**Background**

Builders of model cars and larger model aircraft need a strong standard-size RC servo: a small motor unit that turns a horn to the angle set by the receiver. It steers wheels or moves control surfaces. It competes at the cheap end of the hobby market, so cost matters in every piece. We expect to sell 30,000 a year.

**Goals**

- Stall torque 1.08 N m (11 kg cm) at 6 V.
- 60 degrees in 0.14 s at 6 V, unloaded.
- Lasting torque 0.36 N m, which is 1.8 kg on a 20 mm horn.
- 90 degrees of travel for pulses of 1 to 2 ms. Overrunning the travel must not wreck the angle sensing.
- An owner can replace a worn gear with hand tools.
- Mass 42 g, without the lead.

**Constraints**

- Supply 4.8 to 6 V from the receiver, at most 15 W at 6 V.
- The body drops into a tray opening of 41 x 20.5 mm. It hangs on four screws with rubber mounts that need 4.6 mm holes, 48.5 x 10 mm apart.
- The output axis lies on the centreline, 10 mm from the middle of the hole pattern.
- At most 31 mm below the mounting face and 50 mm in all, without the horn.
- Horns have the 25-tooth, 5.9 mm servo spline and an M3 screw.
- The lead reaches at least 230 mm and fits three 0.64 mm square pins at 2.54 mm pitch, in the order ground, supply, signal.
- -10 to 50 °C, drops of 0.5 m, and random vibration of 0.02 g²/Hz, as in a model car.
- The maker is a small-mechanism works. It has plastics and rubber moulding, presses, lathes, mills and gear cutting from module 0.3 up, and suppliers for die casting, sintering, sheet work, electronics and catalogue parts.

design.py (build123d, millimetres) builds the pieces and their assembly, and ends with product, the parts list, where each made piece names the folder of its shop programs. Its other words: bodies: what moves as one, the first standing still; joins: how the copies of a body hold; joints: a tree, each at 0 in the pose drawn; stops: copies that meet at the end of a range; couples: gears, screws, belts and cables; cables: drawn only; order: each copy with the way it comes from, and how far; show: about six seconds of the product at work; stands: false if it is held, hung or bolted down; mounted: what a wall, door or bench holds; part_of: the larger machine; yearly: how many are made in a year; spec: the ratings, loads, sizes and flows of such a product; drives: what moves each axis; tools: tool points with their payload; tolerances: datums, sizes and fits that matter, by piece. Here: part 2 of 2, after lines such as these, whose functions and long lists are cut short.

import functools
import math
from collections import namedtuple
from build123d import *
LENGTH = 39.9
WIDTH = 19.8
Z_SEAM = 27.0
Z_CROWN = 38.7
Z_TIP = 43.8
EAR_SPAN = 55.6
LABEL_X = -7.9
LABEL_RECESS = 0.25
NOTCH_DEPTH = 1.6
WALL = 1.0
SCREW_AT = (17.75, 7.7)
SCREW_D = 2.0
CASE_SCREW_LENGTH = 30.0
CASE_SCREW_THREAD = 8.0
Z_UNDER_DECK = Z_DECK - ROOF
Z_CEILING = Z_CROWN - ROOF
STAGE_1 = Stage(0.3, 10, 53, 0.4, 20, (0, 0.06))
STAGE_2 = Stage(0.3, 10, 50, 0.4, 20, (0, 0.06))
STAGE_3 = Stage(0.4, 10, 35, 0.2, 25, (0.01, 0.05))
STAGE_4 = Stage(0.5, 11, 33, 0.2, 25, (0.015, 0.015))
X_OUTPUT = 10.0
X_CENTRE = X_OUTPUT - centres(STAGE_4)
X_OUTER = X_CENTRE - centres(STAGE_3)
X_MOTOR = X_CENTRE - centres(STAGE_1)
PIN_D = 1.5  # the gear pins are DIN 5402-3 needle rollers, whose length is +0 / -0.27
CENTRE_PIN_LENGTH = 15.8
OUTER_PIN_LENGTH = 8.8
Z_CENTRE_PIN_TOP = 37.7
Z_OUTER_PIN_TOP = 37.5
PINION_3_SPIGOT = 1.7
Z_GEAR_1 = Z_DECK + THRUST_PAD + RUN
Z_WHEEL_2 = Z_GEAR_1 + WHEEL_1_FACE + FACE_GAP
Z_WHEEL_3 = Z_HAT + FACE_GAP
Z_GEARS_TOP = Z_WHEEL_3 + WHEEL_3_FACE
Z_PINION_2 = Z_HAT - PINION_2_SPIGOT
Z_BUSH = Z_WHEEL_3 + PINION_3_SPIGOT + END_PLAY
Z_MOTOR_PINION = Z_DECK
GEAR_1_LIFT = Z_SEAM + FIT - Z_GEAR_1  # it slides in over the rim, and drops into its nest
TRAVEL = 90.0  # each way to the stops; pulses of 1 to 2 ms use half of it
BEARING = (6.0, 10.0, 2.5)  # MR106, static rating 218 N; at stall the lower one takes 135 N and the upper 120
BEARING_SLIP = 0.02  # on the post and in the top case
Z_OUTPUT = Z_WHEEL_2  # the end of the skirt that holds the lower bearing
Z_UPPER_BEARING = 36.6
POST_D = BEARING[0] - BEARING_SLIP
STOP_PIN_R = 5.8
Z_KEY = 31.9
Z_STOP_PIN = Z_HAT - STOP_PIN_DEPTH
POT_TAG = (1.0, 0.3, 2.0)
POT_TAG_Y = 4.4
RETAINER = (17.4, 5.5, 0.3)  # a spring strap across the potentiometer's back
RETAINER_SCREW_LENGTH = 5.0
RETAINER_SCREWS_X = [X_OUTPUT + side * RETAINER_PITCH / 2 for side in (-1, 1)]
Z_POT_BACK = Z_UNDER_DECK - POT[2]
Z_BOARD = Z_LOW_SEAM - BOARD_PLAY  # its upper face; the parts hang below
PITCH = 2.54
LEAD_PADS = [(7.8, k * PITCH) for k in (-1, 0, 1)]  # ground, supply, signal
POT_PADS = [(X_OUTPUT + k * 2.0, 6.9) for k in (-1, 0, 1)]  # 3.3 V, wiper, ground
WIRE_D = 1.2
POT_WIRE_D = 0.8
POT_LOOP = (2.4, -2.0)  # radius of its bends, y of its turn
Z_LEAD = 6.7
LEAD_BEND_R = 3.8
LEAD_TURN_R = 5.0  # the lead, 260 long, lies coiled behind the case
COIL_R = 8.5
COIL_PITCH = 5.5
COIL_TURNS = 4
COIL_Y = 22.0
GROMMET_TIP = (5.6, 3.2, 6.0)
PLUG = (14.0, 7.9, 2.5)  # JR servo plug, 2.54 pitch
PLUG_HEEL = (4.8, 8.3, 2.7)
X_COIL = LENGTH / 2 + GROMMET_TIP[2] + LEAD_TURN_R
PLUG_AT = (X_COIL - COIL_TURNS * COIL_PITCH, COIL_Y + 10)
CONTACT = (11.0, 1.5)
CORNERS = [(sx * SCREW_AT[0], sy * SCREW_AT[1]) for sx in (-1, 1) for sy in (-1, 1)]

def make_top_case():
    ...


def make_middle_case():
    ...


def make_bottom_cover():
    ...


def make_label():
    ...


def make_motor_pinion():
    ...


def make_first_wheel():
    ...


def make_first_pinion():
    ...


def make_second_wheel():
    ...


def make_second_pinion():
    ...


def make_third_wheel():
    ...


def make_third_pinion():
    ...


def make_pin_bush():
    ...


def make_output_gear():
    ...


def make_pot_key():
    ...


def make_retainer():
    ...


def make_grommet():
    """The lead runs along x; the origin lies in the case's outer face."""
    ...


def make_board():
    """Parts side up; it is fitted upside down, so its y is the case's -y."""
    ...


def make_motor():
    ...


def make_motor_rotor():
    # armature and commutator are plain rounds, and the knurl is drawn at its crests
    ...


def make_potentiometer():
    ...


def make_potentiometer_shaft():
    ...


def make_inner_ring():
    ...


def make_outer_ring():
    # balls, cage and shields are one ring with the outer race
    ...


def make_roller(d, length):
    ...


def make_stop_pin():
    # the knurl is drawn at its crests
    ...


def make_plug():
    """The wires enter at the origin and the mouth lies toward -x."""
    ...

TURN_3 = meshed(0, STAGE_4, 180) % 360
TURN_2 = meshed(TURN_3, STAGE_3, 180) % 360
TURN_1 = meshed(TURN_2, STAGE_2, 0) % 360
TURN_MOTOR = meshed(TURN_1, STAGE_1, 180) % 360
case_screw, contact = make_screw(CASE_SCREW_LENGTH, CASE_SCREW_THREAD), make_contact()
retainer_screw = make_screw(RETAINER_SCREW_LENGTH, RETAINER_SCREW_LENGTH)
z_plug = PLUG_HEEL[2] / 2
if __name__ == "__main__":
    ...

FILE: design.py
    assembly = Compound(children=[
        Location((0, 0, 0)) * make_middle_case(),  # Middle case-1
        Location((0, 0, 0)) * make_top_case(),  # Top case-1
        Location((0, 0, 0)) * make_bottom_cover(),  # Bottom cover-1
        *[Location((x, y, NOTCH_DEPTH), (180, 0, 0)) * case_screw for x, y in CORNERS],  # Case screw
        Location((LABEL_X, 0, Z_CROWN - LABEL_RECESS)) * make_label(),  # Label-1
        Location((X_MOTOR, 0, Z_UNDER_DECK)) * make_motor(),  # Motor-1
        Location((X_MOTOR, 0, Z_UNDER_DECK)) * make_motor_rotor(),  # Motor rotor-1
        Location((X_MOTOR, 0, Z_MOTOR_PINION), TURN_MOTOR) * make_motor_pinion(),  # Motor pinion-1
        Location((X_CENTRE, 0, Z_CENTRE_PIN_TOP - CENTRE_PIN_LENGTH)) * make_roller(PIN_D, CENTRE_PIN_LENGTH),  # Centre pin-1
        Location((X_OUTER, 0, Z_OUTER_PIN_TOP - OUTER_PIN_LENGTH)) * make_roller(PIN_D, OUTER_PIN_LENGTH),  # Outer pin-1
        Location((X_CENTRE, 0, Z_GEAR_1), TURN_1) * make_first_wheel(),  # First wheel-1
        Location((X_CENTRE, 0, Z_GEAR_1), TURN_1) * make_first_pinion(),  # First pinion-1
        Location((X_OUTER, 0, Z_WHEEL_2), TURN_2) * make_second_wheel(),  # Second wheel-1
        Location((X_OUTER, 0, Z_PINION_2), TURN_2) * make_second_pinion(),  # Second pinion-1
        Location((X_CENTRE, 0, Z_GEARS_TOP), (180, 0, -TURN_3)) * make_third_wheel(),  # Third wheel-1
        Location((X_CENTRE, 0, Z_WHEEL_3 + PINION_3_SPIGOT), (180, 0, -TURN_3)) * make_third_pinion(),  # Third pinion-1
        Location((X_CENTRE, 0, Z_BUSH)) * make_pin_bush(),  # Pin bush-1
        Location((X_OUTPUT, 0, Z_OUTPUT)) * make_output_gear(),  # Output gear-1
        Location((X_OUTPUT + STOP_PIN_R, 0, Z_STOP_PIN)) * make_stop_pin(),  # Stop pin-1
        Location((X_OUTPUT, 0, Z_KEY)) * make_pot_key(),  # Potentiometer key-1
        Location((X_OUTPUT, 0, Z_UPPER_BEARING)) * make_inner_ring(),  # Upper bearing inner ring-1
        Location((X_OUTPUT, 0, Z_UPPER_BEARING)) * make_outer_ring(),  # Upper bearing outer ring-1
        Location((X_OUTPUT, 0, Z_OUTPUT)) * make_inner_ring(),  # Lower bearing inner ring-1
        Location((X_OUTPUT, 0, Z_OUTPUT)) * make_outer_ring(),  # Lower bearing outer ring-1
        Location((X_OUTPUT, 0, Z_UNDER_DECK)) * make_potentiometer(),  # Potentiometer-1
        Location((X_OUTPUT, 0, Z_UNDER_DECK)) * make_potentiometer_shaft(),  # Potentiometer shaft-1
        Location((X_OUTPUT, 0, Z_POT_BACK - RETAINER[2])) * make_retainer(),  # Retainer-1
        *[Location((x, 0, Z_POT_BACK - RETAINER[2]), (180, 0, 0)) * retainer_screw for x in RETAINER_SCREWS_X],  # Retainer screw
        Location((0, 0, Z_BOARD), (180, 0, 0)) * make_board(),  # Control board-1
        Location((LENGTH / 2, 0, Z_LEAD)) * make_grommet(),  # Grommet-1
        Location((*PLUG_AT, z_plug), -90) * make_plug(),  # Plug-1
        *[Location((PLUG_AT[0] - k * PITCH, PLUG_AT[1] + PLUG[0] - 1, z_plug), -90) * contact for k in (-1, 0, 1)],  # Plug contact
    ])


def wire(d, colour, way):
    return {"d": d, "finish": colour + " plastic", "through": [["case", list(at), list(heading)] for at, heading in way]}


def lead_way(k):
    """One wire of the flat lead: from its hole in the board, through the grommet and the coil, to its contact."""
    x, y = LEAD_PADS[k + 1]
    way = [((x, y, Z_BOARD), (0, 0, 1)),
           ((x + LEAD_BEND_R, (y + k * WIRE_D) / 2, Z_BOARD + LEAD_BEND_R), (1, -0.15 * k, 0)),
           ((LENGTH / 2 - 2 * WALL, k * WIRE_D, Z_LEAD), (1, 0, 0)),
           ((LENGTH / 2 + GROMMET_TIP[2], k * WIRE_D, Z_LEAD), (1, 0, 0))]
    way.append(((X_COIL - k * WIRE_D, LEAD_TURN_R, Z_LEAD), (0, 1, 0)))
    for step in range(6 * COIL_TURNS + 1):
        angle = math.radians(60 * step)
        at = (X_COIL - k * WIRE_D - COIL_PITCH * step / 6, COIL_Y + COIL_R * math.sin(angle), WIRE_D + COIL_R * (1 - math.cos(angle)))
        way.append((at, (-COIL_PITCH / (2 * math.pi * COIL_R), math.cos(angle), math.sin(angle))))
    x, y, z = PLUG_AT[0] - k * PITCH, PLUG_AT[1], PLUG_HEEL[2] / 2
    return way + [((x, y, z), (0, 1, 0)), ((x, y + PLUG[0] - 1 - CONTACT[0], z), (0, 1, 0))]


def pot_way(k):
    """A wire from a tag of the potentiometer to the board; its loop lets it be soldered with the board out of the case."""
    (x, y), (r, y_turn) = POT_PADS[k + 1], POT_LOOP
    x_tag, z = X_OUTPUT + k * PITCH, Z_POT_BACK - POT_TAG[2]
    down, out, back = (0, 0, -1), (0, -1, 0), (0, 1, 0)
    return [((x_tag, POT_TAG_Y, z), down), ((x_tag, POT_TAG_Y - r, z - r), out), ((x_tag, y_turn, z - r), out), ((x_tag, y_turn - r, z - 2 * r), down),
            ((x_tag, y_turn, z - 3 * r), back), ((x, y - r, z - 3 * r), back), ((x, y, z - 4 * r), down), ((x, y, Z_BOARD), down)]


def hinge(name, body, x, z):
    return {"name": name, "type": "hinge", "on": "case", "moves": body, "at": [x, 0, z], "axis": [0, 0, 1]}


def mesh(follows, drive, stage, pinion_copy, wheel_copy):
    return {"follows": follows, "drive": drive, "ratio": -stage.wheel / stage.pinion, "between": [pinion_copy, wheel_copy]}


def placed(x, z, **size):
    """A seat of the gear train, held to its place as closely as a mould can."""
    return {"at": [x, 0, z], "position": 0.125, **size}


def screw_entry(length, thread, grams):
    return {"bought": f"thread-forming screw for plastics {SCREW_D:g} x {length:g}, pan head, cross recess", "material": "steel", "finish": "nickel", "grams": grams,
            "threads": [{"male": True, "d": SCREW_D, "pitch": -0.6, "from": [0, 0, thread - length], "to": [0, 0, -length]}]}


def roller_entry(d, length):
    return {"bought": f"needle roller {d:g} x {length:g}, hardened and ground, DIN 5402-3", "material": "hardened steel, 60 HRC", "finish": "ground steel"}


STALL_TORQUE = 1.08  # N m at 6 V: 2.5 A give 5.5 mN m, times 278 at an efficiency of 0.71 (0.82 in fresh grease)
SPEED = 60 / 0.14  # degrees a second at 6 V
CASE = {"material": "PA6-GF30", "finish": "#34343c plastic"}
WHEEL = {"material": "brass C360", "finish": "brass"}
LIGHT_WHEEL = {"material": "aluminium 7075-T6, hard-anodised", "finish": "aluminium"}  # drawn with its skin on; press-fit holes and thread stay bare
PINION = {"material": "alloy steel 42CrMo4", "finish": "steel"}  # as sold, 30 HRC: the brass wheels are softer still, and no quench moves the bores
MOTOR = {"bought": "brushed DC servo motor 16 x 19, 6 V, 23000 rpm, stall torque 0.0072 N m at 3.2 A, shaft 1.5 with knurled end", "material": "steel"}
POTENTIOMETER = {"bought": "servo potentiometer 5k linear, 220 deg, flatted shaft 3"}
BALL_BEARING = {"bought": "ball bearing MR106, 6 x 10 x 2.5", "material": "bearing steel 100Cr6", "finish": "steel"}
SERVO_PLUG = {"bought": "JR servo plug, 3 crimp contacts, 2.54 mm pitch, 3 A"}
ABOVE, BELOW = [0, 0, 1], [0, 0, -1]

product = {
    "name": "Standard RC servo, digital, metal gears, 11 kg cm",
    "yearly": 30000,
    "part_of": "radio-controlled model",
    "stands": False,
    "mounted": ["Top case-1"],
    "pieces": {
        "Top case": {"folder": "top_case", **CASE},
        "Middle case": {"folder": "middle_case", **CASE},
        "Bottom cover": {"folder": "bottom_cover", **CASE},
        "Label": {"folder": "label", "material": "PET", "finish": "white plastic"},
        "Motor pinion": {"folder": "motor_pinion", **WHEEL},
        "First wheel": {"folder": "first_wheel", **WHEEL},
        "First pinion": {"folder": "first_pinion", **PINION},
        "Second wheel": {"folder": "second_wheel", **WHEEL},
        "Second pinion": {"folder": "second_pinion", **PINION},
        "Third wheel": {"folder": "third_wheel", **LIGHT_WHEEL},
        "Third pinion": {"folder": "third_pinion", **PINION},
        "Pin bush": {"folder": "pin_bush", **WHEEL},
        "Output gear": {"folder": "output_gear", **LIGHT_WHEEL},
        "Potentiometer key": {"folder": "pot_key", "material": "PA6", "finish": "white plastic"},
        "Retainer": {"folder": "retainer", "material": "stainless spring steel 301", "finish": "steel"},
        "Grommet": {"folder": "grommet", "material": "rubber NBR", "finish": "black rubber"},
        "Control board": {"folder": "control_board", "material": "FR4", "finish": "green plastic"},
        "Motor": {**MOTOR, "finish": "zinc steel", "grams": 8.8},
        "Motor rotor": {**MOTOR, "finish": "copper", "grams": 4.0},
        "Potentiometer": {**POTENTIOMETER, "material": "PBT", "finish": "black plastic", "grams": 0.8},
        "Potentiometer shaft": {**POTENTIOMETER, "material": "acetal (POM)", "finish": "white plastic", "grams": 0.2},
        "Upper bearing inner ring": {**BALL_BEARING, "grams": 0.2},
        "Upper bearing outer ring": {**BALL_BEARING, "grams": 0.4},
        "Lower bearing inner ring": {**BALL_BEARING, "grams": 0.2},
        "Lower bearing outer ring": {**BALL_BEARING, "grams": 0.4},
        "Centre pin": roller_entry(PIN_D, CENTRE_PIN_LENGTH),
        "Outer pin": roller_entry(PIN_D, OUTER_PIN_LENGTH),
        "Stop pin": {"bought": "knurled pin 2 x 6, straight knurl at one end, hardened steel", "material": "hardened steel, 50 HRC", "finish": "steel"},
        "Case screw": screw_entry(CASE_SCREW_LENGTH, CASE_SCREW_THREAD, 0.62),
        "Retainer screw": screw_entry(RETAINER_SCREW_LENGTH, RETAINER_SCREW_LENGTH, 0.17),
        "Plug": {**SERVO_PLUG, "material": "PA6", "finish": "black plastic", "grams": 0.2},
        "Plug contact": {**SERVO_PLUG, "material": "brass", "finish": "gold", "grams": 0.06},
    },
    "bodies": {
        "case": ["Middle case-1"],
        "output": ["Output gear-1", "Stop pin-1", "Potentiometer key-1", "Potentiometer shaft-1", "Upper bearing inner ring-1", "Lower bearing outer ring-1"],
        "third gear": ["Third wheel-1", "Third pinion-1"],
        "second gear": ["Second wheel-1", "Second pinion-1"],
        "first gear": ["First wheel-1", "First pinion-1"],
        "rotor": ["Motor rotor-1", "Motor pinion-1"],
    },
    "joins": [
        ["First pinion-1", "First wheel-1", "press"],
        ["Second pinion-1", "Second wheel-1", "press"],
        ["Third pinion-1", "Third wheel-1", "press"],
        ["Motor pinion-1", "Motor rotor-1", "press"],
        ["Stop pin-1", "Output gear-1", "press"],
        ["Potentiometer key-1", "Output gear-1", "press"],
        ["Potentiometer shaft-1", "Potentiometer key-1", "press"],
        ["Lower bearing outer ring-1", "Output gear-1", "press"],
        ["Pin bush-1", "Top case-1", "press"],
        ["Outer pin-1", "Middle case-1", "press"],
        ["Motor-1", "Middle case-1", "glue"],  # neutral-cure silicone, good to 150 C, which peels off for a new motor
        ["Motor-1", "Control board-1", "solder"],
        ["Label-1", "Top case-1", "glue"],  # self-adhesive
    ],
    "joints": [
        {**hinge("output", "output", X_OUTPUT, Z_UPPER_BEARING), "range": [-TRAVEL, TRAVEL]},
        # the three compound gears run on their pins in NLGI 2 lithium grease with PTFE; the grease is no piece
        hinge("third gear", "third gear", X_CENTRE, Z_WHEEL_3),
        hinge("second gear", "second gear", X_OUTER, Z_WHEEL_3),
        hinge("first gear", "first gear", X_CENTRE, Z_GEAR_1),
        hinge("motor", "rotor", X_MOTOR, Z_UNDER_DECK),
    ],
    "stops": [{"joint": "output", "at": way * TRAVEL, "between": ["Stop pin-1", "Top case-1"]} for way in (-1, 1)],
    "couples": [
        mesh("third gear", "output", STAGE_4, "Third pinion-1", "Output gear-1"),
        mesh("second gear", "third gear", STAGE_3, "Second pinion-1", "Third wheel-1"),
        mesh("first gear", "second gear", STAGE_2, "First pinion-1", "Second wheel-1"),
        mesh("motor", "first gear", STAGE_1, "Motor pinion-1", "First wheel-1"),
    ],
    "drives": [{"joint": "output", "by": ["Motor-1", "Motor rotor-1"], "rated": STALL_TORQUE / 3, "peak": STALL_TORQUE, "speed": SPEED, "brake": False}],
    "tools": [{"on": "Output gear-1", "at": [X_OUTPUT, 0, Z_TIP], "payload_kg": 1.8}],
    # Supply: 4.8 to 6 V, 2.5 A at stall, from the receiver by the lead's red and black wires (3 A plug) to J1; 3.3 V, 10 mA from U2 for the controller and potentiometer.
    # Motor: the bridge Q1 to Q4 (drive, coast and brake; no state shorts the supply), its two tags soldered into the board; U1 reads its current on the shunt R10.
    # Potentiometer: three wires to the pads of RV1 and the ADC of U1. Command: the white wire to J1 and the timer of U1.
    # There is no holding brake and no stop button; the drive stops when the supply does.
    # U1's firmware closes the position loop, brakes short of the stops and before it reverses, holds the current to 2.5 A,
    # coasts for 50 microseconds between drive and brake, and falls back to 1 A after 2 s of stall; it is not part of this design
    "cables": [  # the first three are one flat lead
        *[wire(WIRE_D, colour, lead_way(k)) for k, colour in ((-1, "black"), (0, "red"), (1, "white"))],
        *[wire(POT_WIRE_D, colour, pot_way(k)) for k, colour in ((-1, "red"), (0, "blue"), (1, "brown"))],
    ],
    "order": [
        {"put": ["Middle case-1"]},
        {"group": "first gear", "steps": [{"put": ["First wheel-1"]}, {"put": ["First pinion-1"], "from": ABOVE, "travel": 5}]},
        {"put": ["@first gear"], "path": [[0, 0, GEAR_1_LIFT], [0, -20, 0]]},
        {"put": ["Centre pin-1", "Outer pin-1"], "from": ABOVE, "travel": 18},
        {"put": ["Potentiometer-1", "Potentiometer shaft-1"], "from": BELOW, "travel": 32},
        {"put": ["Retainer-1"], "from": BELOW, "travel": 20},
        {"put": ["Retainer screw-1", "Retainer screw-2"], "from": BELOW, "travel": 24},
        {"group": "motor", "steps": [{"put": ["Motor-1", "Motor rotor-1"]}, {"put": ["Motor pinion-1"], "from": ABOVE, "travel": 5}]},
        {"put": ["@motor"], "from": BELOW, "travel": 26},
        {"group": "second gear", "steps": [{"put": ["Second wheel-1"]}, {"put": ["Second pinion-1"], "from": ABOVE, "travel": 5}]},
        {"put": ["@second gear"], "from": ABOVE, "travel": 12},
        {"group": "output", "steps": [
            {"put": ["Output gear-1"]},
            {"put": ["Stop pin-1"], "from": ABOVE, "travel": 16},
            {"put": ["Potentiometer key-1"], "from": BELOW, "travel": 10},
            {"put": ["Lower bearing inner ring-1", "Lower bearing outer ring-1"], "from": BELOW, "travel": 5}]},
        {"put": ["@output"], "from": ABOVE, "travel": 16},  # at mid travel, like the potentiometer
        {"group": "third gear", "steps": [{"put": ["Third wheel-1"]}, {"put": ["Third pinion-1"], "from": BELOW, "travel": 5}]},
        {"put": ["@third gear"], "from": ABOVE, "travel": 16},
        {"put": ["Upper bearing inner ring-1", "Upper bearing outer ring-1"], "from": ABOVE, "travel": 10},
        {"group": "top", "steps": [{"put": ["Top case-1"]}, {"put": ["Pin bush-1"], "from": BELOW, "travel": 14}]},
        {"put": ["@top"], "from": ABOVE, "travel": 20},
        {"put": ["Control board-1", "Grommet-1"], "from": BELOW, "travel": 10},  # with the wires soldered on and the lead drawn through
        {"put": ["Bottom cover-1"], "from": BELOW, "travel": 10},
        {"put": [f"Case screw-{k}" for k in (1, 2, 3, 4)], "from": BELOW, "travel": 34},
        {"put": ["Label-1"], "from": ABOVE, "travel": 8},
        {"put": ["Plug-1", "Plug contact-1", "Plug contact-2", "Plug contact-3"], "from": ABOVE, "travel": 45},
    ],
    "show": [
        {"move": {"output": 45}, "seconds": 0.8},
        {"move": {"output": -45}, "seconds": 1.0},
        {"move": {"output": TRAVEL}, "seconds": 1.4},
        {"move": {"output": -TRAVEL}, "seconds": 1.8},
        {"move": {"output": 0}, "seconds": 1.0},
    ],
    "tolerances": {
        "Middle case": {"datums": [[SCREW_AT[0] - 1.4, SCREW_AT[1], Z_SEAM], [X_CENTRE, 0, Z_UNDER_DECK], [X_OUTPUT + POST_D / 2, 0, Z_OUTPUT + 1]],
                        "features": [placed(X_OUTER, Z_PINION_2 - 1), placed(X_MOTOR, Z_UNDER_DECK + 0.5), placed(X_OUTPUT + POST_D / 2, Z_OUTPUT + 1, size=[-0.04, 0.04])]},
        "Top case": {"datums": [[0, (WIDTH - WALL) / 2, Z_SEAM], [X_CENTRE, 0, Z_CEILING - 0.3], [X_OUTPUT, 0, Z_CEILING]],
                     "features": [placed(X_OUTER, Z_CEILING - 0.5), placed(X_OUTPUT, Z_CEILING, d=BEARING[1] + BEARING_SLIP, size=[-0.05, 0.045])]},
    },
    "spec": {
        "grams": 42, "size": [EAR_SPAN, None, Z_TIP], "mates": [["Output gear-1", "M3"]], "volts": 6, "watts": 15,  # watts at stall
        "celsius": [-10, 50], "drop_mm": 500, "g2_per_hz": 0.02,  # as in a model car
        "loads": [{"joint": "output", "newton_metres": STALL_TORQUE}],
    },
}
